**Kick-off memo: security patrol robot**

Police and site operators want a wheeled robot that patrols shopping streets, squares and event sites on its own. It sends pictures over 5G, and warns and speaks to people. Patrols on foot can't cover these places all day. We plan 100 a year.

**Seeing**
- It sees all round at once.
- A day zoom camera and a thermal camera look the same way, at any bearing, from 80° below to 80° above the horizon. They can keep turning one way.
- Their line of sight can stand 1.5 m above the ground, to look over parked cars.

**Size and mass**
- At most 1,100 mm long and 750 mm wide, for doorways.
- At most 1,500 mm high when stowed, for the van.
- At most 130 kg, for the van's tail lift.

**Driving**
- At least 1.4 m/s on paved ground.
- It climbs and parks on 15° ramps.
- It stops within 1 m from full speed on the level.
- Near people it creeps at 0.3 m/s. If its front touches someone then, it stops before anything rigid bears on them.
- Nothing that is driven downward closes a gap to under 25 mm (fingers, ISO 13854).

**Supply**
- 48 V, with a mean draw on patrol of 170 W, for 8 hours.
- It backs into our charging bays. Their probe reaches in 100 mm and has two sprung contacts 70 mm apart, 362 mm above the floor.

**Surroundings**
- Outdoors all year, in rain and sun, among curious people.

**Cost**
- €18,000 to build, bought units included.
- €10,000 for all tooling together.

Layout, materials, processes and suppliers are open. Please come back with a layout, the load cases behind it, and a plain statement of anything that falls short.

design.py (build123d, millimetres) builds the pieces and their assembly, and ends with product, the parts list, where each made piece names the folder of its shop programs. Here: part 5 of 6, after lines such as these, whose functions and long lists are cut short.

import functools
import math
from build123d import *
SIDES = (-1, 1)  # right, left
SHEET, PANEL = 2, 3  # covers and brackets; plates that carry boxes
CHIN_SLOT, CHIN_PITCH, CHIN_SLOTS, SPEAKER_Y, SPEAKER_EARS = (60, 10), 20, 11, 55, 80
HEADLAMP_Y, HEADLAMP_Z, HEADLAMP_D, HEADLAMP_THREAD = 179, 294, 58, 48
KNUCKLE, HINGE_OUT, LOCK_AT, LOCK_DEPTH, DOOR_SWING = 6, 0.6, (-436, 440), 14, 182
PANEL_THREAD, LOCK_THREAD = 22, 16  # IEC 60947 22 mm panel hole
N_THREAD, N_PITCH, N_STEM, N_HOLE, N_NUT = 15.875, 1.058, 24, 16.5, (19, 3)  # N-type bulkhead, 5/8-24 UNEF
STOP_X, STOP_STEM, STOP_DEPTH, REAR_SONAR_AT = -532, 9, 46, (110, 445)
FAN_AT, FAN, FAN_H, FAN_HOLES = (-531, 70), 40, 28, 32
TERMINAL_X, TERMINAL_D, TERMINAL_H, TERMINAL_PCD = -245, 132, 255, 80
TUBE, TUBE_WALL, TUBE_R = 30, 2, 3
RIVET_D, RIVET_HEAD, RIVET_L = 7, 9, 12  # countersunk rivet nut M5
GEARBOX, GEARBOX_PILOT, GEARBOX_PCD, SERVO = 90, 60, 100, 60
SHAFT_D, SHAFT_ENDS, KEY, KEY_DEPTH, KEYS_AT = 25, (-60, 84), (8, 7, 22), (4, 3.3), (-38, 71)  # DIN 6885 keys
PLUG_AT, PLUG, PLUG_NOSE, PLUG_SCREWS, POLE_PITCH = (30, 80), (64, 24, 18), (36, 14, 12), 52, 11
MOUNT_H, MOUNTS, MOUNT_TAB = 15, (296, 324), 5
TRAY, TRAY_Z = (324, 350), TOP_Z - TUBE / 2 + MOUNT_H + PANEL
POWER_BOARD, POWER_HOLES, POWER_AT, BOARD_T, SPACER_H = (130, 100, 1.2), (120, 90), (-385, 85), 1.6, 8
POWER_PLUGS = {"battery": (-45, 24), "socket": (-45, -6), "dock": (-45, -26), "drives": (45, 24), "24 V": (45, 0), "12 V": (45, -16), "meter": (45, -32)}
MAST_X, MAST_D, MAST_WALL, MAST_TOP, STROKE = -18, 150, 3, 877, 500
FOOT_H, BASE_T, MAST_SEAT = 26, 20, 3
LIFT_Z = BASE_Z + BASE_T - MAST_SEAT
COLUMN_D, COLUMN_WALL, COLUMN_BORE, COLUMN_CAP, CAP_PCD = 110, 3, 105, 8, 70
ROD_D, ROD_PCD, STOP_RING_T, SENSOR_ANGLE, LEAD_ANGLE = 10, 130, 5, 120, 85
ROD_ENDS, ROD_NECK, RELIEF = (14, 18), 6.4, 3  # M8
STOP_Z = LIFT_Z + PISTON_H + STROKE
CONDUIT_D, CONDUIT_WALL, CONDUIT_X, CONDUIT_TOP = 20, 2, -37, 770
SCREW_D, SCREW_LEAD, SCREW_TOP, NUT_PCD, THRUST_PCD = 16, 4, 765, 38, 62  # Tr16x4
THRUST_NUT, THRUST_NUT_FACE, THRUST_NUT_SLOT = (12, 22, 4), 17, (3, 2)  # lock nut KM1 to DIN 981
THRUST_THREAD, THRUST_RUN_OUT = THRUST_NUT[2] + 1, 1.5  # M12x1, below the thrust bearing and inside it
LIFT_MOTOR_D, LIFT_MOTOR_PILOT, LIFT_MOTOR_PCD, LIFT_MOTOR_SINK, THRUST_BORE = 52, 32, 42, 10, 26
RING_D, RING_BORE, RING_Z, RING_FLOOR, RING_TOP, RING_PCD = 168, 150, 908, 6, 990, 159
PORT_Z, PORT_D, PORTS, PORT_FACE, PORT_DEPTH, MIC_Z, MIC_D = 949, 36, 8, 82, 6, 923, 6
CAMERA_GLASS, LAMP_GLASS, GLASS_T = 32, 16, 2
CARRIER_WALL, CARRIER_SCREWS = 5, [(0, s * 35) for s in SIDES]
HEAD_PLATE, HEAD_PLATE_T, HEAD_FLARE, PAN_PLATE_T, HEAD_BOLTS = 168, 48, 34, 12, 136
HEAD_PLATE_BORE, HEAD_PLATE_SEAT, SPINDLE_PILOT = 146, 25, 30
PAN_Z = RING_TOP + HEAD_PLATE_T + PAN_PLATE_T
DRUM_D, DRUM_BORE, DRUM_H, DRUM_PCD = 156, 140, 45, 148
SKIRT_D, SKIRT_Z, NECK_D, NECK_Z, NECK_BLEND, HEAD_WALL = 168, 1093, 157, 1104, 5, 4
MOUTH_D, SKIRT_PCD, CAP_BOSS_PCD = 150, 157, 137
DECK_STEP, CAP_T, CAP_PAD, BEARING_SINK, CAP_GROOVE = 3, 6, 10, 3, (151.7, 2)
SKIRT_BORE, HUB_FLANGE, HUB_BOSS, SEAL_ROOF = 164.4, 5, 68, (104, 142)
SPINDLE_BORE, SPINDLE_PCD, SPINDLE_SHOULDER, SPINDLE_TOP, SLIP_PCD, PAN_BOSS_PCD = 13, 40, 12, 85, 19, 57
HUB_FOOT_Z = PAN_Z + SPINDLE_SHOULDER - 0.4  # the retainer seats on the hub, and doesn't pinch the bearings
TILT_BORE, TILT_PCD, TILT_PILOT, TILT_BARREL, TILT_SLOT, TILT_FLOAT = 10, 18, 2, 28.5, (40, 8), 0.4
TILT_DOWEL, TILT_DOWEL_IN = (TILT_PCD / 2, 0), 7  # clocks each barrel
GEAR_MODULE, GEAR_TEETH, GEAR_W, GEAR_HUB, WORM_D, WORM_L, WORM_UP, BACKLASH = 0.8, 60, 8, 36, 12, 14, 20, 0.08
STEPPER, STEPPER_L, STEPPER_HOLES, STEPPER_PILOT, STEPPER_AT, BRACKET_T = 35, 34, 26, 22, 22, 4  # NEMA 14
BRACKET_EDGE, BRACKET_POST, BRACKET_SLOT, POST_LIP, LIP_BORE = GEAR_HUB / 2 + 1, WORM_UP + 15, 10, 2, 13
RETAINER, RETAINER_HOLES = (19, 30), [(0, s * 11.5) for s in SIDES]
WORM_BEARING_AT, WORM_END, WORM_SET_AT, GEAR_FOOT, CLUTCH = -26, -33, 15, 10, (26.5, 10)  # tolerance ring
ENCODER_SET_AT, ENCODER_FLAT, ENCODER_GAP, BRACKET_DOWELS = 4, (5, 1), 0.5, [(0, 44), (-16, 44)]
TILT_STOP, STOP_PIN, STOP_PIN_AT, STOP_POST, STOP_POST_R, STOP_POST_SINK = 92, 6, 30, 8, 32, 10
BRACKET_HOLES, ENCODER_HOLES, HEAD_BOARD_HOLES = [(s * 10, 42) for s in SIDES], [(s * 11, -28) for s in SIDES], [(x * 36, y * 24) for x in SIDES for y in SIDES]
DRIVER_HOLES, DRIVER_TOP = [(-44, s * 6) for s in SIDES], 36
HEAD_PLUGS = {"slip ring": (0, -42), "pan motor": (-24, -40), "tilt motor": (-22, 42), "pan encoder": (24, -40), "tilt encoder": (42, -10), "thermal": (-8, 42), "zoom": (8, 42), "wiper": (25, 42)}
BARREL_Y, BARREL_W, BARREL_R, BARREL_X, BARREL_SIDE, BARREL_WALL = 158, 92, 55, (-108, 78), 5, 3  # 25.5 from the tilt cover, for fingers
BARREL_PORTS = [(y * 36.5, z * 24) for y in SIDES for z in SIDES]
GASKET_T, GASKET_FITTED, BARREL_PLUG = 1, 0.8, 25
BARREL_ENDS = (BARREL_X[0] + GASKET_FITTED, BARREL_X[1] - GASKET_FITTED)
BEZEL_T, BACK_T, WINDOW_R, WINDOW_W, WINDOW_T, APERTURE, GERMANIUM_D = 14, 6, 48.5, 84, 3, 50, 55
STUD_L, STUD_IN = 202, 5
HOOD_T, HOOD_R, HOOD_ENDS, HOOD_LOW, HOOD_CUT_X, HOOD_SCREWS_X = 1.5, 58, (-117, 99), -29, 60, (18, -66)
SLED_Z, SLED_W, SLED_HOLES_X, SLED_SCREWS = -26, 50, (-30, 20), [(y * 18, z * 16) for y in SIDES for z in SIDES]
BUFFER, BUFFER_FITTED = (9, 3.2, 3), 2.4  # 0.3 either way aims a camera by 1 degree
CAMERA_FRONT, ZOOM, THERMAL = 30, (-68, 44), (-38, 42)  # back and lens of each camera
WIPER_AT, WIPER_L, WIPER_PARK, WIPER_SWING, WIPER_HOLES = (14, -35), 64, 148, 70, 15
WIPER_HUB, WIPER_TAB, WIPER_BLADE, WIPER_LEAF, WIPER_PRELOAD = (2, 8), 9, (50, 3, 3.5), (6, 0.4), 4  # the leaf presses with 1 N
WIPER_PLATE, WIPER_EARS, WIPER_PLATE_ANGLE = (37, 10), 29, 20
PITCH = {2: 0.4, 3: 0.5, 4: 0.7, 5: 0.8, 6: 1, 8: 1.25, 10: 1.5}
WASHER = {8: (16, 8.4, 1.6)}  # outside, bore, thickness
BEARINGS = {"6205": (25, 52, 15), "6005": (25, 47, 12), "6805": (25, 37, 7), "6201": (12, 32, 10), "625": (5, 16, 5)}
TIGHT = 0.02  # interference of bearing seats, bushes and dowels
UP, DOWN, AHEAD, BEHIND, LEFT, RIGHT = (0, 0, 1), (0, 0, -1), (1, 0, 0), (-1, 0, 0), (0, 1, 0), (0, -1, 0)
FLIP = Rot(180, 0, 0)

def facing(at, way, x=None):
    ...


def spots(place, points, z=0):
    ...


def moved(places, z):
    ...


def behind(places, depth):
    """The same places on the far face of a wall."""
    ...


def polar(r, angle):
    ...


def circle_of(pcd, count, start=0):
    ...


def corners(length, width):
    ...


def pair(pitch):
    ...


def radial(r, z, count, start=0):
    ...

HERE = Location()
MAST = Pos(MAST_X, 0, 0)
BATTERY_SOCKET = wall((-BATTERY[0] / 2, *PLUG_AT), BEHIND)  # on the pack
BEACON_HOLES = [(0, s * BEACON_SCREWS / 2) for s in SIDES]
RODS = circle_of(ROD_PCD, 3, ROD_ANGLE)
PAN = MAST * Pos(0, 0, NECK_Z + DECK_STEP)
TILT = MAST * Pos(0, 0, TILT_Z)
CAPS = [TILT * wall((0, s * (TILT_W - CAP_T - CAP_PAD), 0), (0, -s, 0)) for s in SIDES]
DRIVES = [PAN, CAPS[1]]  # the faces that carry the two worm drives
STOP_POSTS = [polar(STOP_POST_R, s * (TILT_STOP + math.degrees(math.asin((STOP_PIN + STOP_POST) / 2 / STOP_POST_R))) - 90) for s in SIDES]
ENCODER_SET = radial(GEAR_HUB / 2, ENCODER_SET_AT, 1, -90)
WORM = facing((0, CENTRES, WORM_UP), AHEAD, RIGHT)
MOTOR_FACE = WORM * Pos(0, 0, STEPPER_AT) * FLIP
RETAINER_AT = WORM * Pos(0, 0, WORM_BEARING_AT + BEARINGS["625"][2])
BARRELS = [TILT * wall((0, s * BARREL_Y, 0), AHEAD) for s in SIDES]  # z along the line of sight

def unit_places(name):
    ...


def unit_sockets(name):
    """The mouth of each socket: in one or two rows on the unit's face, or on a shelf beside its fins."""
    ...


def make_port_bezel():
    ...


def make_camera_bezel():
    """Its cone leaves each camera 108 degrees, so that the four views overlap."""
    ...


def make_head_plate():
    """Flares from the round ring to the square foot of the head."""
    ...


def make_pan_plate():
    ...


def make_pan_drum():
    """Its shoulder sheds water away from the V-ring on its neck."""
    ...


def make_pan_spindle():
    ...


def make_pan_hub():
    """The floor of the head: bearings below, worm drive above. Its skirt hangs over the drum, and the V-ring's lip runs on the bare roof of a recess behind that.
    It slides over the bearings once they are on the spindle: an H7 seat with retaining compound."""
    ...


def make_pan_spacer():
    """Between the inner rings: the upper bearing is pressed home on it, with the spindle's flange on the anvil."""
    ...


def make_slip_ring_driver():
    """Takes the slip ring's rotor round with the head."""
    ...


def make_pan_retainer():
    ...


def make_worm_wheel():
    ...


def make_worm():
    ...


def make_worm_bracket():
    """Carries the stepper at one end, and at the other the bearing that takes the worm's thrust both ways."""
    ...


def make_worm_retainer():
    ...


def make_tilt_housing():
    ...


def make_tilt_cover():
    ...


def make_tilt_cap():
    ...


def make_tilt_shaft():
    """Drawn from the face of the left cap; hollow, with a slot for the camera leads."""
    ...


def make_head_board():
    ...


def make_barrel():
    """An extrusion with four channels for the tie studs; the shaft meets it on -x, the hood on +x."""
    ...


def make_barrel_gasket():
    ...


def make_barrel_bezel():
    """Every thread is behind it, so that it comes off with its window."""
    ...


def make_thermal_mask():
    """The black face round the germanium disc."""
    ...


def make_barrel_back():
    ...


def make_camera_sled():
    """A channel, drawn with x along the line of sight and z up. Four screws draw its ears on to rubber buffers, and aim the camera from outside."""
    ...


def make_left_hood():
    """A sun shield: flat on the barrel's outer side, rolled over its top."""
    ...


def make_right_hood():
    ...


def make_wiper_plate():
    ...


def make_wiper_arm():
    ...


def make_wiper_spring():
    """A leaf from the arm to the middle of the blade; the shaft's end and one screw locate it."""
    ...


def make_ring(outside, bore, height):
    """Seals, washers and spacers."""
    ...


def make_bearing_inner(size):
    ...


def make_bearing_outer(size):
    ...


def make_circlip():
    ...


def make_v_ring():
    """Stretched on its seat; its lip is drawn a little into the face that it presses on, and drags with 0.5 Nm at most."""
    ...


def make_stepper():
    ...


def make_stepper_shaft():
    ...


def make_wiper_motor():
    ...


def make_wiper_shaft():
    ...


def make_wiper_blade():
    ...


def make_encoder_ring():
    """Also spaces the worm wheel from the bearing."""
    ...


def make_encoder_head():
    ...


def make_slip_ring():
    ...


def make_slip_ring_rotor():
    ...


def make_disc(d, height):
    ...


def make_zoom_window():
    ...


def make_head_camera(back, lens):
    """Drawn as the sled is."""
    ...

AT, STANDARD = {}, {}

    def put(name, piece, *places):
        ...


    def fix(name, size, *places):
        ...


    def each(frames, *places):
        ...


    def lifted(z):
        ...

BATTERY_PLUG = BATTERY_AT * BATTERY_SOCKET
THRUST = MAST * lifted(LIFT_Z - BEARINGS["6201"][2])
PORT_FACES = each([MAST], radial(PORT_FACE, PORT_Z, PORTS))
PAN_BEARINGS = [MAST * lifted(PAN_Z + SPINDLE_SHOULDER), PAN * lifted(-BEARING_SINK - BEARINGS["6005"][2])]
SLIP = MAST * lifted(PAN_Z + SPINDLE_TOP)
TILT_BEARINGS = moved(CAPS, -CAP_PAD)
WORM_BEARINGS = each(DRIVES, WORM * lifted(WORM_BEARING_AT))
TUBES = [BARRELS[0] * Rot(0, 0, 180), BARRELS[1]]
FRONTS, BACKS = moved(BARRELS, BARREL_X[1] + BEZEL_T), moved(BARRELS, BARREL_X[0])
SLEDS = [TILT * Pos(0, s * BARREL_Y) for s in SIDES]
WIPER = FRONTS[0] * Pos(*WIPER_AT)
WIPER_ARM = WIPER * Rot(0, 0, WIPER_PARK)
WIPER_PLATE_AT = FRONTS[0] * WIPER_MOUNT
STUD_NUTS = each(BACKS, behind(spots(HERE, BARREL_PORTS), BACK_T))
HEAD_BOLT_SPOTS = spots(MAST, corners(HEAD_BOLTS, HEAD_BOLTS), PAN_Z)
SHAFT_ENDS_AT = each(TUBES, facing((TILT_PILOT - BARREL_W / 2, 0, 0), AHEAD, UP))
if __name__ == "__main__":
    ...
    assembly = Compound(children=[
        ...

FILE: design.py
        *fix("Floor screw", "ISO4762 M5x20", spots(MAST, circle_of(CAP_PCD, 4, 45), RING_Z + RING_FLOOR + 2)),  # Floor screw
        *fix("Carrier screw", "ISO4762 M3x10", spots(MAST, CARRIER_SCREWS, RING_Z + RING_FLOOR + 6)),  # Carrier screw
        *put("Camera bezel", make_camera_bezel(), PORT_FACES[::2]),  # Camera bezel
        *put("Port bezel", make_port_bezel(), PORT_FACES[1::2]),  # Port bezel
        *put("Camera glass", make_disc(CAMERA_GLASS, GLASS_T), moved(PORT_FACES[::2], -GLASS_T)),  # Camera glass
        *put("Lamp glass", make_disc(LAMP_GLASS, GLASS_T), moved(PORT_FACES[1::2], -GLASS_T)),  # Lamp glass
        *put("Microphone", make_disc(MIC_D, 5), each([MAST], radial(RING_D / 2 - 5.5, MIC_Z, 1))),  # Microphone
        *put("Head plate", make_head_plate(), MAST * lifted(RING_TOP + HEAD_PLATE_T)),  # Head plate
        *fix("Head plate screw", "ISO4762 M4x35", spots(MAST, circle_of(RING_PCD, 4, 22.5), RING_TOP + HEAD_PLATE_SEAT)),  # Head plate screw
        # Pan
        *put("Pan plate", make_pan_plate(), MAST * lifted(PAN_Z)),  # Pan plate
        *fix("Head washer", "ISO7089 M8", HEAD_BOLT_SPOTS),  # Head washer
        *fix("Head bolt", "ISO4762 M8x25", moved(HEAD_BOLT_SPOTS, WASHER[8][2])),  # Head bolt
        *put("Pan drum", make_pan_drum(), MAST * lifted(PAN_Z)),  # Pan drum
        *fix("Drum screw", "ISO10642 M4x20", behind(spots(MAST, circle_of(DRUM_PCD, 4), PAN_Z), PAN_PLATE_T)),  # Drum screw
        *put("Pan seal", make_v_ring(), MAST * lifted(PAN_Z + DRUM_H)),  # Pan seal
        *put("Pan spindle", make_pan_spindle(), MAST * lifted(PAN_Z)),  # Pan spindle
        *fix("Spindle screw", "ISO10642 M4x16", behind(spots(MAST, circle_of(SPINDLE_PCD, 4, 45), PAN_Z), PAN_PLATE_T)),  # Spindle screw
        *put("Pan bearing inner", make_bearing_inner("6005"), PAN_BEARINGS),  # Pan bearing inner
        *put("Pan bearing outer", make_bearing_outer("6005"), PAN_BEARINGS),  # Pan bearing outer
        *put("Pan spacer", make_pan_spacer(), PAN_BEARINGS[0] * lifted(BEARINGS["6005"][2])),  # Pan spacer
        *put("Pan hub", make_pan_hub(), PAN),  # Pan hub
        *put("Pan retainer", make_pan_retainer(), MAST * lifted(HUB_FOOT_Z - SHEET)),  # Pan retainer

        *fix("Pan retainer screw", "ISO7380 M4x10", behind(spots(MAST, circle_of(PAN_BOSS_PCD, 3), HUB_FOOT_Z), SHEET)),  # Pan retainer screw
        *put("Circlip", make_circlip(), PAN * lifted(WORM_UP + GEAR_W / 2 + 0.05)),  # Circlip
        *put("Slip ring", make_slip_ring(), SLIP),  # Slip ring
        *put("Slip ring rotor", make_slip_ring_rotor(), SLIP),  # Slip ring rotor
        *fix("Slip ring screw", "ISO4762 M3x8", spots(SLIP, circle_of(SLIP_PCD, 3, 90), 2)),  # Slip ring screw
        *put("Slip ring driver", make_slip_ring_driver(), PAN),  # Slip ring driver
        *fix("Driver screw", "ISO4762 M3x8", spots(PAN, DRIVER_HOLES, SHEET)),  # Driver screw
        # Worm drives: pan, then tilt
        *put("Worm wheel", make_worm_wheel(), DRIVES),  # Worm wheel
        *put("Clutch ring", make_ring(CLUTCH[0] + TIGHT, SHAFT_D - TIGHT, CLUTCH[1]), moved(DRIVES, GEAR_FOOT)),  # Clutch ring
        *put("Encoder ring", make_encoder_ring(), DRIVES),  # Encoder ring
        *fix("Encoder set screw", "ISO4026 M4x6", each(DRIVES, radial(SHAFT_D / 2 - ENCODER_FLAT[1] + 6, ENCODER_SET_AT, 1, -90))),  # Encoder set screw
        *put("Worm", make_worm(), each(DRIVES, WORM)),  # Worm
        *fix("Worm set screw", "ISO4026 M3x4", each(DRIVES, each([WORM], radial(6, WORM_SET_AT, 1, 180)))),  # Worm set screw
        *put("Worm bracket", make_worm_bracket(), DRIVES),  # Worm bracket
        *put("Worm bearing inner", make_bearing_inner("625"), WORM_BEARINGS),  # Worm bearing inner
        *put("Worm bearing outer", make_bearing_outer("625"), WORM_BEARINGS),  # Worm bearing outer
        *put("Worm retainer", make_worm_retainer(), each(DRIVES, RETAINER_AT)),  # Worm retainer
        *fix("Worm retainer screw", "ISO4762 M3x10", each(DRIVES, behind(spots(WORM, RETAINER_HOLES, WORM_BEARING_AT), POST_LIP))),  # Worm retainer screw
        *fix("Worm nut", "ISO7040 M5", behind(WORM_BEARINGS, 0)),  # Worm nut
        *put("Stepper", make_stepper(), each(DRIVES, MOTOR_FACE)),  # Stepper
        *put("Stepper shaft", make_stepper_shaft(), each(DRIVES, MOTOR_FACE)),  # Stepper shaft
        *fix("Stepper screw", "ISO4762 M3x8", each(DRIVES, spots(MOTOR_FACE, corners(STEPPER_HOLES, STEPPER_HOLES), BRACKET_T))),  # Stepper screw
        *fix("Bracket screw", "ISO4762 M5x12", each(DRIVES, spots(HERE, BRACKET_HOLES, BRACKET_T))),  # Bracket screw
        *fix("Bracket dowel", "ISO2338 3x10", each(DRIVES, spots(HERE, BRACKET_DOWELS, BRACKET_T - 10))),  # Bracket dowel
        *put("Encoder head", make_encoder_head(), DRIVES),  # Encoder head
        *fix("Encoder screw", "ISO4762 M3x8", each(DRIVES, spots(HERE, ENCODER_HOLES, 3))),  # Encoder screw
        # Tilt
        *put("Tilt housing", make_tilt_housing(), TILT),  # Tilt housing
        *put("Tilt cover", make_tilt_cover(), TILT),  # Tilt cover
        *fix("Skirt screw", "ISO7380 M3x10", behind(spots(MAST, circle_of(SKIRT_PCD, 6), NECK_Z), HUB_FLANGE)),  # Skirt screw
        *put("Tilt cap", make_tilt_cap(), CAPS),  # Tilt cap
        *fix("Cap seal", "ORING 151x1.5", moved(CAPS, -CAP_PAD - CAP_T / 2)),  # Cap seal
        *fix("Cap screw", "ISO10642 M4x12", each(CAPS, behind(spots(HERE, circle_of(CAP_BOSS_PCD, 4)), CAP_PAD + CAP_T))),  # Cap screw
        *put("Tilt bearing inner", make_bearing_inner("6805"), TILT_BEARINGS),  # Tilt bearing inner
        *put("Tilt bearing outer", make_bearing_outer("6805"), TILT_BEARINGS),  # Tilt bearing outer
        *put("Tilt seal", make_ring(35, SHAFT_D, 5), moved(CAPS, -CAP_PAD - CAP_T)),  # Tilt seal
        *put("Tilt shaft", make_tilt_shaft(), CAPS[1]),  # Tilt shaft
        *fix("Stop pin", "ISO2338 6x30", each(CAPS[1:], radial(TILT_BORE / 2 + 0.25, STOP_PIN_AT, 1, -90))),  # Stop pin
        *fix("Stop post", "ISO2338 8x45", spots(CAPS[1], STOP_POSTS, -STOP_POST_SINK)),  # Stop post
        *put("Head board", make_head_board(), CAPS[0] * lifted(SPACER_H)),  # Head board
        *put("Head board spacer", make_ring(6, 3.2, SPACER_H), spots(CAPS[0], HEAD_BOARD_HOLES)),  # Head board spacer
        *fix("Head board screw", "ISO4762 M3x16", spots(CAPS[0], HEAD_BOARD_HOLES, SPACER_H + BOARD_T)),  # Head board screw
        # Barrels: zoom on the right, thermal on the left
        *put("Barrel", make_barrel(), TUBES),  # Barrel
        *fix("Barrel dowel", "ISO2338 3x10", each(SHAFT_ENDS_AT, Pos(*TILT_DOWEL, -TILT_DOWEL_IN))),  # Barrel dowel
        *fix("Shaft screw", "ISO4762 M3x12", each(SHAFT_ENDS_AT, spots(HERE, circle_of(TILT_PCD, 4, 45), BARREL_SIDE - TILT_PILOT))),  # Shaft screw
        *put("Barrel plug", make_disc(BARREL_PLUG + 0.4, BARREL_SIDE), each(TUBES, facing((BARREL_W / 2 - BARREL_SIDE, 0, 0), AHEAD))),  # Barrel plug
        *put("Barrel gasket", make_barrel_gasket(), each(BARRELS, [lifted((a + b) / 2) for a, b in zip(BARREL_X, BARREL_ENDS)])),  # Barrel gasket
        *put("Barrel bezel", make_barrel_bezel(), FRONTS),  # Barrel bezel
        *fix("Tie stud", f"ROD M3x{STUD_L}", each(FRONTS, spots(HERE, BARREL_PORTS, STUD_IN - BEZEL_T))),  # Tie stud
        *put("Zoom window", make_zoom_window(), FRONTS[0]),  # Zoom window
        *put("Thermal mask", make_thermal_mask(), FRONTS[1]),  # Thermal mask
        *put("Thermal window", make_disc(GERMANIUM_D, WINDOW_T), FRONTS[1] * lifted(-WINDOW_T)),  # Thermal window
        *put("Barrel back", make_barrel_back(), BACKS),  # Barrel back
        *put("Stud washer", make_ring(7, 3.2, 1), STUD_NUTS),  # Stud washer
        *fix("Stud nut", "ISO4032 M3", moved(STUD_NUTS, 1)),  # Stud nut
        *put("Camera sled", make_camera_sled(), SLEDS),  # Camera sled
        *fix("Sled nut", "CLINCH M3", each(BACKS, spots(HERE, SLED_SCREWS, BUFFER_FITTED + SHEET))),  # Sled nut
        *put("Sled washer", make_ring(*BUFFER), each(BACKS, spots(HERE, SLED_SCREWS, (BUFFER_FITTED - BUFFER[2]) / 2))),  # Sled washer
        *fix("Sled screw", "ISO7380 M3x16", each(BACKS, behind(spots(HERE, SLED_SCREWS), BACK_T))),  # Sled screw
        *put("Zoom camera", make_head_camera(*ZOOM), SLEDS[0]),  # Zoom camera
        *put("Thermal camera", make_head_camera(*THERMAL), SLEDS[1]),  # Thermal camera
        *fix("Camera screw", "ISO7380 M3x6", each(SLEDS, [Pos(x, 0, SLED_Z - SHEET) * FLIP for x in SLED_HOLES_X])),  # Camera screw
        *put("Right hood", make_right_hood(), BARRELS[0]),  # Right hood
        *put("Left hood", make_left_hood(), BARRELS[1]),  # Left hood
        *fix("Hood screw", "ISO7380 M4x6", each(TUBES, [facing((BARREL_W / 2 + HOOD_T, 0, x), AHEAD, UP) for x in HOOD_SCREWS_X])),  # Hood screw
        *put("Wiper plate", make_wiper_plate(), WIPER_PLATE_AT),  # Wiper plate
        *fix("Wiper plate screw", "ISO4762 M3x6", behind(spots(WIPER_PLATE_AT, pair(WIPER_EARS)), SHEET)),  # Wiper plate screw
        *put("Wiper motor", make_wiper_motor(), WIPER_PLATE_AT * lifted(-SHEET)),  # Wiper motor
        *put("Wiper shaft", make_wiper_shaft(), WIPER_ARM * lifted(-BEZEL_T - SHEET)),  # Wiper shaft
        *fix("Wiper seal", "ORING 3x1", WIPER * lifted(-WINDOW_T - 0.6)),  # Wiper seal
        *fix("Wiper motor screw", "ISO10642 M2x6", spots(WIPER_PLATE_AT, pair(WIPER_HOLES))),  # Wiper motor screw
        *put("Wiper arm", make_wiper_arm(), WIPER_ARM),  # Wiper arm
        *put("Wiper spring", make_wiper_spring(), WIPER_ARM),  # Wiper spring
        *fix("Wiper spring screw", "ISO4762 M2x5", WIPER_ARM * Pos(WIPER_TAB, 0, WIPER_HUB[1] + WIPER_LEAF[1])),  # Wiper spring screw
        *put("Wiper blade", make_wiper_blade(), WIPER_ARM),  # Wiper blade
        *fix("Wiper set screw", "ISO4026 M3x4", each([WIPER_ARM], radial(5, sum(WIPER_HUB) / 2, 1, 180))),  # Wiper set screw
    ])

    def copies(*names):
        """All copies of each piece, or the one that is named with its number."""
        return [copy for name in names for copy in ([f"{name}-{k + 1}" for k in range(len(AT[name]))] if name in AT else [name])]

    def half(k, *names):
        """The right (0) or left (1) half of the copies; on the worm drives, pan or tilt."""
        return [copy for name in names for copy in copies(name)[k * len(AT[name]) // 2 : (k + 1) * len(AT[name]) // 2]]

    def place_of(copy):
        name, number = copy.rsplit("-", 1)
        return AT[name][int(number) - 1]

    def xyz(vector):
        return [round(v, 4) + 0 for v in vector]

    def made(material, finish, *names, **more):
        return {name: {"folder": name.lower().replace(" ", "_"), "material": material, "finish": finish, **more} for name in names}

    def bought(what, finish, material, grams, *threads):
        listed = [thread for some in threads for thread in some]
        return {"bought": what, "finish": finish, "material": material, "grams": grams, **({"threads": listed} if listed else {})}

    def thread(places, d, depth, pitch=None, male=False):
        return [{"male": male, "d": d, "pitch": pitch or PITCH[d], "from": xyz(p.position), "to": xyz((p * lifted(-depth)).position)} for p in places]

    def stem(d, depth, pitch=1.5):
        return thread([HERE], d, depth, pitch, True)

    def under(points):
        return behind(spots(HERE, points), 0)

    def joins(how, first, second):
        """Each copy of the first with the nearest copy of the second."""
        return [[a, min(copies(second), key=lambda b: (place_of(b).position - place_of(a).position).length), how] for a in copies(first)]

    def tube_of(nut):
        off_wall = lambda tube: math.dist(tuple((place_of(tube).inverse() * place_of(nut)).position)[1:], (0, TUBE / 2))
        return min(copies("Lower rail", "Top rail", "Drilled cross rail", "Post", "Rear post"), key=off_wall)

    def spans(rail, sides):
        return [[rail, side, "weld"] for side in copies(sides)]

    def joint(name, kind, on, moves, place, axis=None, **more):
        return {"name": name, "type": kind, "on": on, "moves": moves, "at": xyz(place.position), "axis": xyz(axis or Plane(place).z_dir), **more}

    def come(way, travel, *names):
        return [{"put": copies(*names), "from": xyz(way), "travel": travel}]

    def fit(travel, *names):
        """Each copy comes in along its own z axis; from behind if the travel is negative."""
        ways = {}
        for copy in copies(*names):
            ways.setdefault(tuple(xyz(Plane(place_of(copy)).z_dir * math.copysign(1, travel))), []).append(copy)
        return [step for way, some in ways.items() for step in come(way, abs(travel), *some)]

    def lead(path, *names):
        return [{"put": copies(*names), "path": [list(move) for move in path]}]

    def in_place(how, *names):
        return [{"put": copies(*names), "in_place": how}]

    def start(*names):
        return [{"put": copies(*names)}]

    def group(name, *steps):
        return [{"group": name, "steps": [step for some in steps for step in some]}]

    def sonars(kind, k, count=1):
        plate, eyes, nuts, screws = (copies(f"{kind} sonar{part}")[n * k : n * (k + count)] for part, n in ((" plate", 1), ("", 2), (" nut", 4), (" screw", 4)))
        return fit(10, *nuts) + fit(20, *plate) + fit(20, *screws) + fit(40, *eyes)

    def hub_steps(k, side):
        out, of = (0, SIDES[k], 0), lambda *names: half(k, *names)
        rings = [of("Hub bearing inner")[n : n + 1] + of("Hub bearing outer")[n : n + 1] for n in (0, 1)]
        return [
            *lead([(0, -40 * SIDES[k], 0), (0, 0, 450)], *of("Gearbox", "Gearbox output", "Servo")),
            *group(f"{side} shaft", start(*of("Hub shaft")), fit(-90, *rings[0]), fit(60, *rings[1]), fit(15, *of("Key"))),
            *come(out, 120, f"@{side} shaft"), *fit(40, of("Lock washer")[0]), *fit(60, *of("Output screw")),
            *group(f"{side} housing", start(*of("Hub housing")), fit(20, *of("Hub seal"))),
            *come(out, 100, f"@{side} housing"),
            *fit(80, *of("Housing screw")), *fit(40, *of("Wheel hub")), *fit(10, *of("Hub washer")), *fit(10, of("Lock washer")[1]), *fit(30, *of("Hub screw")),
        ]

    def bumper_steps(k, side):
        """The arm goes in through the chin, and takes up its spring and washer, both guides and the flag between them."""
        of = lambda *names: half(k, *names)
        (front, back), over_chin = of("Bumper guide"), [(0, 0, 100), (220, 0, 0)]
        return [
            *lead(over_chin, back), *group(f"{side} guide", start(front), fit(50, *of("Bumper switch")), fit(20, *of("Bumper switch nut"))), *come(UP, 70, f"@{side} guide"), *fit(70, *of("Guide screw")),
            *come(UP, 70, *of("Bumper flag")), *fit(130, *of("Seat washer")), *fit(130, *of("Bumper spring")), *fit(240, *of("Bumper arm")), *lead(over_chin, *of("Flag screw")),
        ]

    def wheel_steps(k, axis):
        return group(f"{axis} wheel", start(*half(k, "Worm wheel")), fit(-20, *half(k, "Clutch ring")))

    def worm_steps(k, axis):
        of, face = lambda *names: half(k, *names), Plane(DRIVES[k])
        return [
            *fit(20, *of("Encoder set screw")),
            *group(
                f"{axis} worm", start(*of("Worm bracket")), fit(60, *of("Worm bearing inner", "Worm bearing outer")), come(face.z_dir, 40, *of("Worm retainer")), fit(20, *of("Worm retainer screw")),
                fit(70, *of("Worm")), fit(15, *of("Worm nut")), fit(-25, *of("Stepper", "Stepper shaft")), lead([xyz(face.x_dir * -12), xyz(face.z_dir * 50)], *of("Stepper screw")), fit(25, *of("Worm set screw")),
            ),
            *come(face.y_dir, 80, f"@{axis} worm"),
            *fit(50, *of("Bracket dowel")), *fit(50, *of("Bracket screw")), *come(-face.y_dir, 60, *of("Encoder head")), *fit(50, *of("Encoder screw")),
        ]

    def barrel_steps(k, side):
        out, of = (0, SIDES[k], 0), lambda *names: half(k, *names)
        wiper = group("wiper drive", start("Wiper motor", "Wiper shaft"), fit(35, "Wiper plate"), fit(35, "Wiper motor screw")) + come(BEHIND, 35, "@wiper drive") + fit(60, "Wiper plate screw")
        glazing = fit(20, "Thermal mask") if k else fit(-20, "Wiper seal") + wiper
        return [
            *fit(15, *of("Barrel dowel")), *come(out, 20, *of("Barrel")), *fit(110, *of("Shaft screw")), *fit(10, *of("Barrel plug")), *come(AHEAD, 10, of("Barrel gasket")[1]),
            *group(f"{side} bezel", start(*of("Barrel bezel")), fit(20, f"{side.title()} window"), glazing, fit(-20, *of("Tie stud"))), *come(AHEAD, 210, f"@{side} bezel"),
            *group(f"{side} camera", start(*of("Camera sled")), fit(10, *of("Sled nut")), fit(60, f"{side.title()} camera"), fit(15, *of("Camera screw")), fit(-10, *of("Sled washer")), come(BEHIND, 20, *of("Barrel back")), fit(25, *of("Sled screw"))),
            *come(BEHIND, 20, of("Barrel gasket")[0]), *come(BEHIND, 210, f"@{side} camera"), *fit(10, *of("Stud washer")), *fit(10, *of("Stud nut")),
            *come(UP, 100, ("Right hood", "Left hood")[k]), *fit(15, *of("Hood screw")),
        ]

    def cable(d, first, *way, on="frame", finish="black rubber"):
        """From one socket to the last of the way, round the corners between. A corner's None keeps that
        coordinate, and a body's name carries what follows it. Each end leaves straight along its socket."""
        corners_of, body, last = [(on, first.position)], on, way[-1]
        in_line = lambda socket, point: socket.position + Plane(socket).z_dir * (point - socket.position).dot(Plane(socket).z_dir)
        for item in way[:-1]:
            if isinstance(item, str):
                body = item
                continue
            point = Vector(*(old if new is None else new for old, new in zip(corners_of[-1][1], item)))
            if len(corners_of) == 1:
                corners_of.append((on, in_line(first, point)))
                point = Vector(*(old if new is None else new for old, new in zip(corners_of[-1][1], item)))
            corners_of.append((body, point))
        if len(corners_of) > 1:
            corners_of.append((body, in_line(last, corners_of[-1][1])))
        corners_of.append((body, last.position))
        route = [corners_of[0], *(b for a, b in zip(corners_of, corners_of[1:]) if (b[1] - a[1]).length > 0.5)]
        through = [[on, xyz(first.position), xyz(Plane(first).z_dir)]]
        for k in range(1, len(route) - 1):
            (_, a), (carrier, b), (_, c) = route[k - 1 : k + 2]
            u, v = (b - a).normalized(), (c - b).normalized()
            room = min((b - a).length * (0.95 if k == 1 else 0.49), (c - b).length * (0.95 if k == len(route) - 2 else 0.49))
            back = min(room, 5 * d * math.tan(math.radians(u.get_angle(v) / 2)))
            through += [[carrier, xyz(b - u * back), xyz(u)], [carrier, xyz(b + v * back), xyz(v)]] if back > 0.5 else [[carrier, xyz(b), xyz(u)]]
        return {"d": d, "finish": finish, "through": [*through, [body, xyz(last.position), xyz(-Plane(last).z_dir)]]}

    def port(name):
        """A socket as "unit/socket", with the copy's number where a unit has two."""
        unit, socket = name.split("/")
        unit, *number = unit.split("-")
        return unit_places(unit)[number == ["2"]] * unit_sockets(unit)[socket]

    def upright(socket):
        return Plane(socket).z_dir.Z > 0.5

    def down_to(socket):
        """The end of a way over the tray: to a socket on it, or down through its notch to one on the drive panel."""
        return [socket] if upright(socket) else [(NOTCH, socket.position.Y, _), (_, _, socket.position.Z), socket]

    def up_to(socket):
        """The end of a way that arrives under the notch."""
        return [(_, _, LOFT), socket] if upright(socket) else [(_, socket.position.Y, socket.position.Z), socket]

    def patch(d, first, last):
        """From the tray or the drive panel to a socket on either."""
        first, last = (port(end) if isinstance(end, str) else end for end in (first, last))
        return cable(d, first, (_, _, LOFT), *down_to(last)) if upright(first) else cable(d, first, (NOTCH, _, _), last)

    def tail(name, k, depth, aside=0):
        """The back of a copy, where its lead comes out."""
        return AT[name][k] * Pos(aside, 0, -depth) * FLIP

    def power(name, pole=0):
        return Pos(*POWER_AT, TRAY_Z + SPACER_H + POWER_BOARD[2]) * Pos(*POWER_PLUGS[name]) * Pos(0, 3.6 * pole)

    def terminal(pole):
        return BATTERY_PLUG * facing((-PLUG[0] / 2, pole * POLE_PITCH / 2, PLUG[2] / 2), BEHIND)

    def head(name):
        return CAPS[0] * Pos(*HEAD_PLUGS[name], SPACER_H + BOARD_T)

    def sonar_leads(name, k, loop, *way):
        """The two eyes of a plate are linked; one goes on to the motion controller."""
        return [cable(2.5, tail(name, 2 * k, 20, 4), loop, tail(name, 2 * k + 1, 20, 4)), cable(2.5, tail(name, 2 * k + 1, 20, -4), *way)]

    # Lanes of the harness
    _ = None
    LOFT, NOTCH, FACE, LOW, SIDE = 577, -148, -111, 290, 168
    LEAD_X, LEAD_Y, _z = (MAST * Pos(*polar(ROD_PCD / 2, LEAD_ANGLE))).position
    PAST_LIFT = [(_, 100, _), (_, _, LOW), (NOTCH, _, _)]
    COIL = [(MAST_X + x, y, CONDUIT_TOP + 28 + 2 * k) for k in range(40) for x, y in [polar(52, 225 + 90 * k)]]
    RING_SWITCH = MAST * lifted(PORT_Z + 16)
    STEEL, SHEET_AL, BAR_AL, TUBE_AL, STAINLESS, ACETAL = "mild steel S235", "aluminium 5052-H32", "aluminium 6061-T6", "aluminium 6063-T6", "stainless steel 303", "acetal (POM)"
    WHITE, BLACK, RUBBER, PLASTIC = "white paint", "black paint", "black rubber", "black plastic"
    GEARMOTOR = "servo gearmotor 48 V 400 W with right-angle gearbox 30:1, spring brake 24 V 1 Nm (34 Nm at the wheel) on a socket of its own, and 1024-line safety encoder"
    WHEEL, CASTER = "pneumatic wheel 3.50-10 on a split alloy rim", "pneumatic swivel caster 8 inch, 150 kg"
    LIFT_DRIVE, SCREW_SET = "DC motor 24 V 60 W with planetary gear 6.75:1 and Hall encoder", "lead screw Tr16x4, ends machined with a lock nut's thread and a 5 mm hexagon socket, with flanged bronze nut"
    STEPPER_MOTOR, WIPER_DRIVE = "stepper motor NEMA 14, 1 A, 0.18 Nm", "DC gear motor 20 mm 12 V 2 W 156:1 with encoder"
    LIDAR_UNIT, SLIP_UNIT = "16-line lidar 12 V 8 W with Ethernet", "capsule slip ring 12.5 mm, 12 ways, 2 A"
    ROD_ANTENNA, RADIO = "glass-fibre rod antenna with N-type bulkhead", "outdoor 5G terminal 12 V 15 W"
    PIN_HINGE, CAM_LOCK, PACK_PLUG = "aluminium weld-on hinge 60 mm", "cam lock 16 mm", "keyed right-angle battery plug 60 V 80 A, two poles"
    SONAR = bought("ultrasonic sensor 12 V, sealed", "white plastic", "ABS", 15)
    BEACON_BASE = lambda colour: bought(f"{colour} LED warning light 12 V 6 W", "chrome", "ABS", 180, thread(under(BEACON_HOLES), 4, 10))  # antennas and terminal come with a gasket under them too
    PULLEY = lambda kind: bought(f"{kind} timing pulley HTD 5M, 24 teeth, bore 10", "aluminium", BAR_AL, 45, thread(radial(13, 4.5, 1, 90), 4, 8))
    CAMERA_THREADS = thread([Pos(x, 0, SLED_Z) * FLIP for x in SLED_HOLES_X], 3, 6)
    BOXED = {
        "Computer": ("fanless computer 12 V 35 W with Ethernet, RS-485, USB and line output", 1200), "Video recorder": ("video recorder 12 V 8 W", 450), "Router": ("cellular router 12 V 6 W", 220),
        "Ethernet switch": ("Ethernet switch 12 V 5 W with passive power over Ethernet", 250), "Motion controller": ("motion controller 24 V 3 W with Ethernet, CAN, sonar inputs and 12 V outputs", 220),
        "Fuse block": ("nine-way blade fuse block 12 V 30 A", 120), "Dock diode": ("ideal-diode module 80 V 20 A, 5 milliohm", 60), "Amplifier": ("audio amplifier 12 V 30 W with line input", 150),
        "Servo drive": ("sealed servo drive 48 V 25 A peak with CAN, torque limits, ramped safe stop and brake output", 380), "Lift driver": ("motor driver 24 V 10 A with CAN and a safe input that blocks lowering and reverses", 100),
        "Converter 24 V": ("potted converter 48 V to 24 V 8 A with four outlets", 280), "Converter 12 V": ("potted converter 48 V to 12 V 15 A", 280),
        "Contactor": ("sealed contactor 48 V 80 A with two outlets, coil 24 V", 250), "Axis relay": ("two-pole force-guided relay 30 V 10 A, coil 24 V", 80),
        "Safety relay": ("configurable two-channel safety relay 24 V with timed outputs, speed and slope monitor", 240), "Mast coupler": ("plug-in terminal module, 16 ways 6 A", 70),
        "Brake relay": ("two-pole force-guided changeover relay 30 V 6 A, coil 24 V", 55), "Slope sensor": ("two-axis safety inclinometer 24 V, gyro-stabilised, 30 degrees", 45),
        "Satellite receiver": ("satellite receiver 5 V 1 W with built-in antenna and inertial unit, USB", 140),
    }
    RINGS = {"Hub": "6205", "Thrust": "6201", "Pan": "6005", "Worm": "625", "Tilt": "6805"}
    NAMES = ("right", "left")

    product = {
        "name": "Wheeled police patrol robot",
        "yearly": 100,
        "pieces": {
            **made(STEEL, BLACK, "Lower rail", "Top rail", "Bay rail", "Cross rail", "Drilled cross rail", "Post", "Rear post", "Floor", "Motor plate", "Battery tray", "Rocker lug", "Mount tab", "Panel fork", "Rocker"),
            **made(STEEL, "zinc steel", "Hub washer", "Bumper flag", "Thrust retainer", "Pan retainer", "Worm retainer"),
            **made("steel C45", "steel", "Hub shaft", "Worm"),
            **made("steel C45", "zinc steel", "Wheel hub"),
            **made("stainless spring steel 301", "stainless steel", "Wiper spring", flexible=True),
            **made("stainless spring steel 301", "stainless steel", "Shoe shim"),
            **made(STAINLESS, "stainless steel", "Rocker pin", "Pan spindle", "Tilt shaft"),
            **made("aluminium 7075-T6", "aluminium", "Tie rod", threads=stem(8, ROD_ENDS[0], 1.25) + thread([lifted(STOP_Z - LIFT_Z + ROD_ENDS[1])], 8, ROD_ENDS[1], male=True)),
            **made("spring steel", "zinc steel", "Bumper spring"),
            **made(SHEET_AL, WHITE, "Nose", "Right flank", "Left flank", "Door", "Rear wall", "Rear lid", "Lid bracket", "Nose bracket", "Seam bulkhead", "Lidar box", "Lidar foot", "Mast flange", "Nose sonar plate", "Flank sonar plate", "Right hood", "Left hood", "Barrel back", "Tilt cover"),
            **made(SHEET_AL, BLACK, "Belly", "Thermal mask"),
            **made(SHEET_AL, "aluminium", "Battery strap", "Battery stop", "Electronics tray", "Drive panel", "Stop ring", "Camera sled", "Slip ring driver", "Antenna doubler", "Wiper plate"),
            **made(TUBE_AL, WHITE, "Mast", "Collar", "Lidar post", "Bumper bar", "Barrel"),
            **made(TUBE_AL, "aluminium", "Column", "Conduit"),
            **made(BAR_AL, WHITE, "Lidar seat", "Bumper arm", "Top guide", "Ring floor", "Camera ring", "Head plate", "Pan plate", "Pan drum", "Pan hub", "Tilt cap", "Barrel bezel"),
            **made(BAR_AL, "aluminium", "Hub housing", "Lift foot", "Column cap", "Piston", "Pan spacer", "Wiper arm"),
            **made("aluminium 7075-T6", "aluminium", "Worm bracket"),
            **made(BAR_AL, "aluminium", "Lift base", threads=thread(spots(HERE, RODS, LIFT_Z), 8, BASE_T - MAST_SEAT)),
            **made(BAR_AL, "aluminium", "Tie post", threads=thread([FLIP], 8, 16)),
            **made(BAR_AL, BLACK, "Port bezel", "Camera bezel"),
            **made("aluminium A356", WHITE, "Tilt housing"),
            **made("phosphor bronze", "bronze", "Worm wheel"),
            **made("brass C360", "nickel", "Charging contact"),
            **made(ACETAL, "white plastic", "Piston shoe", "Guide bush"),
            **made(ACETAL, PLASTIC, "Bumper guide", "Charging block"),
            **made("ASA", "white plastic", "Front lid"),
            **made("PA12", "white plastic", "Lidar cap", "Bumper plug", "Camera carrier", "Switch panel"),
            **made("rubber EPDM", RUBBER, "Collar seal", "Flashing ring", "Barrel gasket", "Beacon gasket"),
            **made("foam", RUBBER, "Battery pad", "Vent filter", "Chin filter"),
            **made("FR4", "green", "Power board", "Head board"),
            **{name: {"bought": size, **({"finish": "stainless steel"} if size.startswith(("ISO", "ROD")) else {})} for name, size in STANDARD.items()},
            **{f"{name} bearing {ring_name}": {"bought": f"BEARING {size}"} for name, size in RINGS.items() for ring_name in ("inner", "outer")},
            **{name: bought(what, "black anodised aluminium", BAR_AL, grams) for name, (what, grams) in BOXED.items()},
            "Rivet nut": {**bought("countersunk rivet nut M5", "zinc steel", STEEL, 2, thread([HERE], 5, RIVET_L)), "set": True},
            "Gearbox": bought(GEARMOTOR, "aluminium", BAR_AL, 2800, thread(spots(HERE, circle_of(GEARBOX_PCD, 4, 45)), 8, 18)),
            "Gearbox output": bought(GEARMOTOR, "steel", "steel C45", 600),
            "Servo": bought(GEARMOTOR, BLACK, BAR_AL, 1700),
            "Hub seal": bought("lip seal 38x47x7", RUBBER, "rubber NBR", 8),
            "Key": bought("parallel key DIN 6885 A 8x7x22", "steel", "steel C45", 8),
            "Lock washer": bought("wedge-locking washer pair DIN 25201 M8", "zinc steel", "steel C45", 1.5),
            "Tyre": bought(WHEEL, RUBBER, "rubber NR", 2600),
            "Inner rim": bought(WHEEL, BLACK, "aluminium A356", 1000),
            "Outer rim": bought(WHEEL, "polished aluminium", "aluminium A356", 700),
            "Rocker bush": bought("flanged bronze bush 12x14x7", "bronze", "phosphor bronze", 3.5),
            "Caster plate": bought(CASTER, "#b9a24a paint", STEEL, 650),
            "Caster fork": bought(CASTER, "#b9a24a paint", STEEL, 850),
            "Caster hub": bought(CASTER, "#b9a24a paint", STEEL, 400),
            "Caster tyre": bought(CASTER, RUBBER, "rubber NR", 550),
            "Battery": bought("lithium iron phosphate battery 48 V 30 Ah, 15 cells, with protection board, fuse, thermistor and touch-proof socket", "dark grey paint", STEEL, 14000, thread(spots(BATTERY_SOCKET, pair(PLUG_SCREWS)), 4, 10)),
            "Battery plug": bought(PACK_PLUG, PLASTIC, "PA6", 40),
            "Plug contact": bought(PACK_PLUG, "brass", "brass", 5),
            "Rubber mount": bought("rubber mount 20x15 M5", RUBBER, "rubber NR", 14, stem(5, 6, 0.8), thread([lifted(MOUNT_H)], 5, 7)),
            "Power board spacer": bought("nylon spacer 3.2x6x8", "white plastic", "PA6", 0.2),
            "Head board spacer": bought("nylon spacer 3.2x6x8", "white plastic", "PA6", 0.2),
            "Speaker": bought("sealed loudspeaker 66 mm 4 ohm 10 W with M4 inserts", PLASTIC, "ABS", 130, thread(spots(HERE, pair(SPEAKER_EARS), 4), 4, 4)),
            "Battery meter": bought("battery meter 48 V for a 22 mm hole", PLASTIC, "ABS", 40, stem(PANEL_THREAD, 20, 1)),
            "Isolator": bought("sealed battery isolator switch 48 V 100 A with shrouded terminals", "#c0281e plastic", "PA6", 70, stem(PANEL_THREAD, 36, 1)),
            "Charging socket": bought("sealed, touch-proof charging socket 60 V 20 A", PLASTIC, "PA6", 30, stem(PANEL_THREAD, 22, 1)),
            "Stop button": bought("latching emergency stop button 22 mm", "#c0281e plastic", "PA6", 35, stem(PANEL_THREAD, STOP_STEM, 1)),
            "Stop contacts": bought("clip-on carrier with two normally closed contact blocks 24 V", PLASTIC, "PA6", 30),
            "Key switch": bought("sealed key switch 22 mm 24 V 3 A: reset, run, brakes off", "chrome", "PA6", 50, stem(PANEL_THREAD, 36, 1)),
            "Panel nut": bought("ring nut M22x1", PLASTIC, "PA6", 3, thread([lifted(6)], PANEL_THREAD, 6, 1)),
            "Hinge pin leaf": bought(PIN_HINGE, WHITE, SHEET_AL, 7),
            "Hinge door leaf": bought(PIN_HINGE, WHITE, SHEET_AL, 5),
            "Lock body": bought(CAM_LOCK, "chrome", "zinc", 18, stem(LOCK_THREAD, LOCK_DEPTH - 0.2)),
            "Lock plug": bought(CAM_LOCK, "chrome", "zinc", 8, thread([lifted(-LOCK_DEPTH - 1.8) * FLIP], 5, 9)),
            "Lock cam": bought("cranked cam 30 mm for a cam lock", "zinc steel", STEEL, 8),
            "Fan": bought("sealed fan 40 mm 12 V 3 W, 25 m3/h, with filter", PLASTIC, "PBT-GF30", 45, thread(spots(HERE, corners(FAN_HOLES, FAN_HOLES), FAN_H), 3, FAN_H)),
            "Flank sonar": SONAR,
            "Nose sonar": SONAR,
            "Headlamp": bought("six-LED headlamp 12 V 6 W", "chrome", BAR_AL, 90, stem(HEADLAMP_THREAD, 26)),
            "Headlamp nut": bought("ring nut M48x1.5", PLASTIC, "PA6", 5, thread([lifted(6)], HEADLAMP_THREAD, 6, 1.5)),
            "Lid seal": bought("self-adhesive foam seal strip", RUBBER, "foam", 5),
            "Seam seal": bought("self-adhesive foam seal strip", RUBBER, "foam", 1),
            "Bulkhead seal": bought("self-adhesive foam seal strip 8x3.5", RUBBER, "foam", 3),
            "Hatch rim": bought("self-adhesive closed-cell foam strip 6x6", RUBBER, "foam", 8),
            "Door seal": bought("self-adhesive closed-cell foam strip 6x4", RUBBER, "foam", 2),
            "Lid washer": bought("sealing washer 4.2x9x1", RUBBER, "rubber EPDM", 0.1),
            "Antenna base": bought(ROD_ANTENNA, "aluminium", BAR_AL, 90, stem(N_THREAD, N_STEM, N_PITCH)),
            "Antenna rod": bought(ROD_ANTENNA, "white plastic", "PBT-GF30", 55),
            "Antenna nut": bought("jam nut 5/8-24 for an N-type bulkhead", "nickel", "brass C360", 3, thread([lifted(N_NUT[1])], N_THREAD, N_NUT[1], N_PITCH)),
            "Whip": bought("whip antenna with M12 foot", PLASTIC, "ABS", 30, stem(12, 12)),
            "Gland": {"bought": "GLAND M12", "finish": PLASTIC},
            "Blue beacon base": BEACON_BASE("blue"),
            "Blue beacon lens": bought("blue LED warning light 12 V 6 W", "#16356e plastic", "PC", 70),
            "Red beacon base": BEACON_BASE("red"),
            "Red beacon lens": bought("red LED warning light 12 V 6 W", "#b3201c plastic", "PC", 70),
            "Terminal foot": bought(RADIO, PLASTIC, "ABS", 150, thread(under(circle_of(TERMINAL_PCD, 3)), 4, 10)),
            "Terminal": bought(RADIO, "white plastic", "ASA", 850),

            "Lidar base": bought(LIDAR_UNIT, "aluminium", BAR_AL, 300, thread([FLIP], 6.35, 9, 1.27)),
            "Lidar window": bought(LIDAR_UNIT, "#101f38 plastic", "PC", 420),
            "Lidar top": bought(LIDAR_UNIT, "aluminium", BAR_AL, 150),
            "Lidar screw": bought("socket cap screw 1/4-20 x 3/4", "stainless steel", "stainless steel 304", 7, stem(6.35, 19, 1.27)),
            "Chin grommet": bought("push-in grommet for a 16 mm hole", RUBBER, "rubber EPDM", 0.8),
            "Post grommet": bought("push-in grommet for a 10 mm hole", RUBBER, "rubber EPDM", 0.5),
            "Bulkhead grommet": bought("push-in grommet for a 10 mm hole", RUBBER, "rubber EPDM", 0.5),
            "Grommet": bought("push-in grommet for a 6 mm hole", RUBBER, "rubber EPDM", 0.2),
            "Safety edge": bought("rubber safety edge 24 V, normally closed", RUBBER, "rubber EPDM", 270),
            "Ring edge": bought("pressure-sensitive foam safety bumper 24 V, normally closed, as a ring 166x114x25", "white plastic", "foam", 70),
            "Seat washer": bought("washer ISO 7092 21x34x3", "zinc steel", STEEL, 13),
            "Bumper switch": bought("inductive proximity switch M8 24 V", "stainless steel", "stainless steel 304", 14, thread([FLIP], 8, 41, 1, True)),
            "Lift switch": bought("Hall proximity switch M8 24 V", "stainless steel", "stainless steel 304", 9, thread([FLIP], 8, 26, 1, True)),
            "Magnet": bought("countersunk neodymium magnet 8x3 for M2", "nickel", STEEL, 1),
            "Lead screw": bought(SCREW_SET, "steel", "steel C45", 760, thread([lifted(THRUST.position.Z + THRUST_RUN_OUT)], THRUST_NUT[0], THRUST_THREAD + THRUST_RUN_OUT, 1, male=True)),
            "Thrust nut": bought("slotted lock nut KM1, M12x1, with thread lock", "steel", "steel C45", 7, thread([FLIP], THRUST_NUT[0], THRUST_NUT[2], 1)),
            "Lead nut": bought(SCREW_SET, "bronze", "phosphor bronze", 240, thread(spots(HERE, circle_of(NUT_PCD, 4, 45)), 5, 10)),
            "Lift motor": bought(LIFT_DRIVE, BLACK, STEEL, 1350, thread(under(circle_of(LIFT_MOTOR_PCD, 4, 45)), 4, 10)),
            "Lift motor shaft": bought(LIFT_DRIVE, "steel", "steel C45", 32),
            "Screw pulley": PULLEY("flanged"),
            "Motor pulley": PULLEY("plain"),
            "Belt": bought("timing belt HTD 340-5M-9", RUBBER, "rubber CR", 12),
            "Column wiper": bought("wiper ring 110x116x4", RUBBER, "rubber NBR", 5),
            "Ring camera": bought("wide-angle HD camera module 12 V 2 W", PLASTIC, "FR4", 25),
            "Ring lamp": bought("LED lamp module 12 V 1 W", "aluminium", BAR_AL, 12),
            "Ring switch": bought("six-port Ethernet switch module 12 V 2 W with video input, lamp outputs and through terminals", "green plastic", "FR4", 25),
            "Camera glass": bought("glass window 32x2", "#0b0d12 plastic", "glass", 4),
            "Lamp glass": bought("frosted glass window 16x2", "#c9ccd2 plastic", "glass", 1),
            "Microphone": bought("sealed electret microphone 6 mm 3 V", PLASTIC, BAR_AL, 1),
            "Barrel plug": bought("push-in blanking plug for a 25 mm hole", RUBBER, "rubber EPDM", 3),
            "Belly plug": bought("flanged blanking plug for a 25 mm hole", RUBBER, "rubber EPDM", 4),
            "Pan seal": bought("V-ring seal VL-120", RUBBER, "rubber NBR", 18),
            "Sled washer": bought("rubber buffer washer 3.2x9x3, 70 Shore A", RUBBER, "rubber EPDM", 0.2),
            "Stud washer": bought("sealing washer 3.2x7x1", RUBBER, "rubber EPDM", 0.1),
            "Circlip": bought("circlip DIN 471 25x1.2", "blackened steel", "spring steel", 2),
            "Slip ring": bought(SLIP_UNIT, PLASTIC, "PC", 8),
            "Slip ring rotor": bought(SLIP_UNIT, PLASTIC, "PC", 4),
            "Stepper": bought(STEPPER_MOTOR, BLACK, STEEL, 160, thread(spots(HERE, corners(STEPPER_HOLES, STEPPER_HOLES)), 3, 5)),
            "Stepper shaft": bought(STEPPER_MOTOR, "steel", "steel C45", 5),
            "Clutch ring": bought("torque-limiting tolerance ring 25x26.5x10, slips at 5 Nm", "steel", "spring steel", 2),
            "Encoder ring": bought("magnetic ring for an absolute encoder, bore 25", "aluminium", BAR_AL, 16, thread(ENCODER_SET, 4, (GEAR_HUB - SHAFT_D) / 2)),
            "Encoder head": bought("absolute magnetic encoder head 12 V, 14 bit, PWM output", PLASTIC, "PBT-GF30", 6),
            "Tilt seal": bought("lip seal 25x35x5", RUBBER, "rubber NBR", 4),
            "Zoom window": bought("hard-coated glass window 3 mm", "#0b0d12 plastic", "glass", 52),
            "Thermal window": bought("carbon-coated germanium window 55x3", "#1b1d24 plastic", "glass", 38),
            "Zoom camera": bought("HD zoom camera block 30x, 12 V 5 W", PLASTIC, BAR_AL, 300, CAMERA_THREADS),
            "Thermal camera": bought("thermal camera 12 V 3 W", PLASTIC, BAR_AL, 260, CAMERA_THREADS),
            "Wiper motor": bought(WIPER_DRIVE, "steel", STEEL, 42, thread(spots(HERE, pair(WIPER_HOLES)), 2, 5)),
            "Wiper shaft": bought(WIPER_DRIVE, "steel", "steel C45", 2),
            "Wiper blade": bought("wiper blade 50 mm with a stiff back", RUBBER, "rubber EPDM", 0.6),
        },
        "bodies": {
            "frame": copies("Lower rail"),
            **{f"{side} wheel": half(k, "Gearbox output", "Hub shaft", "Hub bearing inner", "Key", "Wheel hub", "Hub washer", "Lock washer", "Hub screw", "Output screw", "Tyre", "Inner rim", "Outer rim", "Wheel bolt") for k, side in enumerate(NAMES)},
            "rocker": copies("Rocker", "Rocker bush", "Caster plate", "Caster bolt", "Caster nut"),
            **{f"{side} fork": half(k, "Caster fork") for k, side in enumerate(NAMES)},
            **{f"{side} caster": half(k, "Caster hub", "Caster tyre") for k, side in enumerate(NAMES)},
            "bumper": copies("Bumper bar", "Bumper plug", "Safety edge", "Grommet-1", "Bumper arm", "Bar screw", "Bumper flag", "Flag screw"),
            "door": copies("Door", "Hinge door leaf", "Lock body", "Lock nut"),
            "lock": copies("Lock plug", "Lock cam", "Cam screw"),
            "lift rotor": copies("Lift motor shaft", "Motor pulley-1", "Pulley screw-2"),
            "lead screw": copies("Lead screw", "Thrust bearing inner", "Thrust nut", "Screw pulley-1", "Pulley screw-1"),
            "column": copies(
                "Lead nut", "Nut screw", "Piston", "Shoe shim", "Piston shoe", "Shoe screw", "Magnet", "Magnet screw", "Column", "Column cap", "Column screw", "Ring floor", "Ring edge", "Camera carrier", "Ring camera", "Ring lamp", "Module screw", "Ring switch", "Ring switch screw", "Camera ring", "Ring screw",
                "Floor screw", "Carrier screw", "Camera bezel", "Port bezel", "Camera glass", "Lamp glass", "Microphone", "Head plate", "Head plate screw", "Pan plate", "Head washer", "Head bolt", "Pan drum", "Drum screw", "Pan seal", "Pan spindle",
                "Spindle screw", "Pan bearing inner", "Pan spacer", "Circlip", "Slip ring", "Slip ring screw", "Worm wheel-1", "Clutch ring-1", "Encoder ring-1", "Encoder set screw-1",
            ),
            "head": copies(
                "Pan bearing outer", "Pan hub", "Pan retainer", "Pan retainer screw", "Slip ring rotor", "Slip ring driver", "Driver screw", "Worm bracket", "Worm bearing outer", "Worm retainer", "Worm retainer screw", "Stepper", "Stepper screw", "Bracket screw",
                "Bracket dowel", "Encoder head", "Encoder screw", "Stop post", "Tilt housing", "Tilt cover", "Skirt screw", "Tilt cap", "Cap seal", "Cap screw", "Tilt bearing outer", "Tilt seal", "Head board", "Head board spacer", "Head board screw",
            ),
            **{f"{axis} worm": half(k, "Worm", "Worm nut", "Worm set screw", "Worm bearing inner", "Stepper shaft") for k, axis in enumerate(("pan", "tilt"))},
            "barrels": copies(
                "Tilt shaft", "Tilt bearing inner", "Worm wheel-2", "Clutch ring-2", "Encoder ring-2", "Encoder set screw-2", "Stop pin", "Barrel", "Barrel dowel", "Shaft screw", "Barrel plug", "Barrel gasket", "Barrel bezel", "Tie stud", "Stud washer", "Stud nut",
                "Zoom window", "Thermal window", "Thermal mask", "Barrel back", "Wiper plate", "Wiper plate screw",
                "Camera sled", "Sled nut", "Sled washer", "Sled screw", "Zoom camera", "Thermal camera", "Camera screw", "Right hood", "Left hood", "Hood screw", "Wiper motor", "Wiper motor screw", "Wiper seal",
            ),
            "wiper": copies("Wiper shaft", "Wiper arm", "Wiper spring", "Wiper spring screw", "Wiper blade", "Wiper set screw"),
        },
        # Screws in metal go in with thread locker. It also seals those that pass a wall of the head, and flange sealant
        # closes the head's metal faces (ring, plates, skirt, shaft ends); neither film is drawn
        "joins": [
            # MIG welds of the frame
            *spans("Cross rail-1", "Lower rail"), *spans("Cross rail-2", "Lower rail"), *spans("Cross rail-3", "Top rail"), *spans("Drilled cross rail-3", "Bay rail"),
            *spans("Drilled cross rail-1", "Bay rail"), *spans("Drilled cross rail-2", "Top rail"), *spans("Battery tray-1", "Bay rail"),
            *joins("weld", "Post", "Lower rail"), *joins("weld", "Post", "Top rail"), *joins("weld", "Rear post", "Bay rail"), *joins("weld", "Rear post", "Top rail"),
            *joins("weld", "Motor plate", "Lower rail"), *joins("weld", "Motor plate", "Post"), *joins("weld", "Mount tab", "Top rail"), *joins("weld", "Panel fork", "Bay rail"),
            *([a, b, "weld"] for a, b in (("Bay rail-1", "Post-3"), ("Bay rail-2", "Post-4"), ("Floor-1", "Cross rail-1"), ("Floor-1", "Cross rail-2"), ("Rocker lug-1", "Drilled cross rail-3"), ("Rocker lug-2", "Drilled cross rail-1"))),
            *([nut, tube_of(nut), "stake"] for nut in copies("Rivet nut")),
            # TIG welds in aluminium
            *joins("weld", "Lid bracket", "Nose"), *joins("weld", "Nose bracket", "Nose"), *joins("weld", "Seam bulkhead", "Nose"), *joins("weld", "Lidar box", "Nose"), *joins("weld", "Lidar post", "Lidar foot"), *joins("weld", "Collar", "Mast flange"),
            *joins("weld", "Column cap", "Column"), *joins("weld", "Hinge pin leaf", "Left flank"), *joins("weld", "Hinge door leaf", "Door"),
            # Bearings, seals, bushes, clinch nuts and grommets. The bearings' seats on shafts are j5, and drawn at their nominal size
            *joins("press", "Hub bearing inner", "Hub shaft"), *joins("press", "Hub seal", "Hub housing"),
            *joins("press", "Thrust bearing inner", "Lead screw"), *joins("press", "Thrust bearing outer", "Lift base"),
            *joins("press", "Pan bearing inner", "Pan spindle"),
            *joins("press", "Worm bearing outer", "Worm bracket"),
            *joins("press", "Tilt bearing inner", "Tilt shaft"), *joins("press", "Tilt bearing outer", "Tilt cap"), *joins("press", "Tilt seal", "Tilt cap"),
            *joins("press", "Rocker bush", "Rocker"), *joins("press", "Lidar dowel", "Lidar seat"),
            *joins("press", "Clutch ring", "Worm wheel"), *joins("press", "Clutch ring-1", "Pan spindle"), *joins("press", "Clutch ring-2", "Tilt shaft"), *joins("press", "Stop pin", "Tilt shaft"), *joins("press", "Stop post", "Tilt cap-2"),
            *([dowel, ("Pan hub-1", "Tilt cap-2")[k // 2], "press"] for k, dowel in enumerate(copies("Bracket dowel"))),
            *joins("press", "Nose nut", "Nose bracket"), *joins("press", "Receiver nut", "Nose"), *joins("press", "Bulkhead grommet", "Seam bulkhead"),
            *joins("press", "Flange nut", "Nose"), *joins("press", "Box nut", "Lidar box"), *joins("press", "Block nut", "Rear wall"), *joins("press", "Nose sonar nut", "Nose"), *joins("press", "Sled nut", "Camera sled"),
            *joins("press", "Guide nut", "Floor"), *joins("press", "Amplifier nut", "Floor"), *joins("press", "Tray unit nut", "Electronics tray"), *joins("press", "Panel unit nut", "Drive panel"), *joins("press", "Lid nut", "Lid bracket"),
            *([nut, ("Right flank-1", "Left flank-1", "Rear wall-1")[k // 4], "press"] for k, nut in enumerate(copies("Flank sonar nut"))),
            *joins("press", "Post grommet", "Lidar post"), *joins("press", "Grommet-1", "Bumper bar"), *joins("press", "Grommet-2", "Stop ring"), *joins("press", "Chin grommet", "Belly"),
            *joins("press", "Barrel plug", "Barrel"), *joins("press", "Belly plug", "Belly"), *joins("press", "Wiper seal", "Barrel bezel"), *joins("press", "Pan seal", "Pan drum"), *joins("press", "Barrel dowel", "Tilt shaft"),
            *joins("snap", "Circlip", "Pan spindle"), *joins("snap", "Column wiper", "Top guide"), *joins("clamp", "Stop contacts", "Stop button"),
            # Sealant, tape and retaining compound; a bead of silicone lets the slip ring's rotor find its own centre
            *joins("glue", "Flank sonar", "Flank sonar plate"), *joins("glue", "Nose sonar", "Nose sonar plate"), *joins("glue", "Lid seal", "Nose"), *joins("glue", "Collar seal", "Collar"),
            *joins("glue", "Battery pad", "Battery strap"), *joins("glue", "Safety edge", "Bumper bar"), *joins("glue", "Bumper plug", "Bumper bar"), *joins("glue", "Lidar cap", "Lidar top"),
            *joins("glue", "Switch panel", "Left flank"), *joins("glue", "Conduit", "Lift base"), *joins("glue", "Antenna rod", "Antenna base"), *joins("glue", "Slip ring rotor", "Slip ring driver"), *joins("glue", "Port bezel", "Camera ring"), *joins("glue", "Microphone", "Camera ring"),
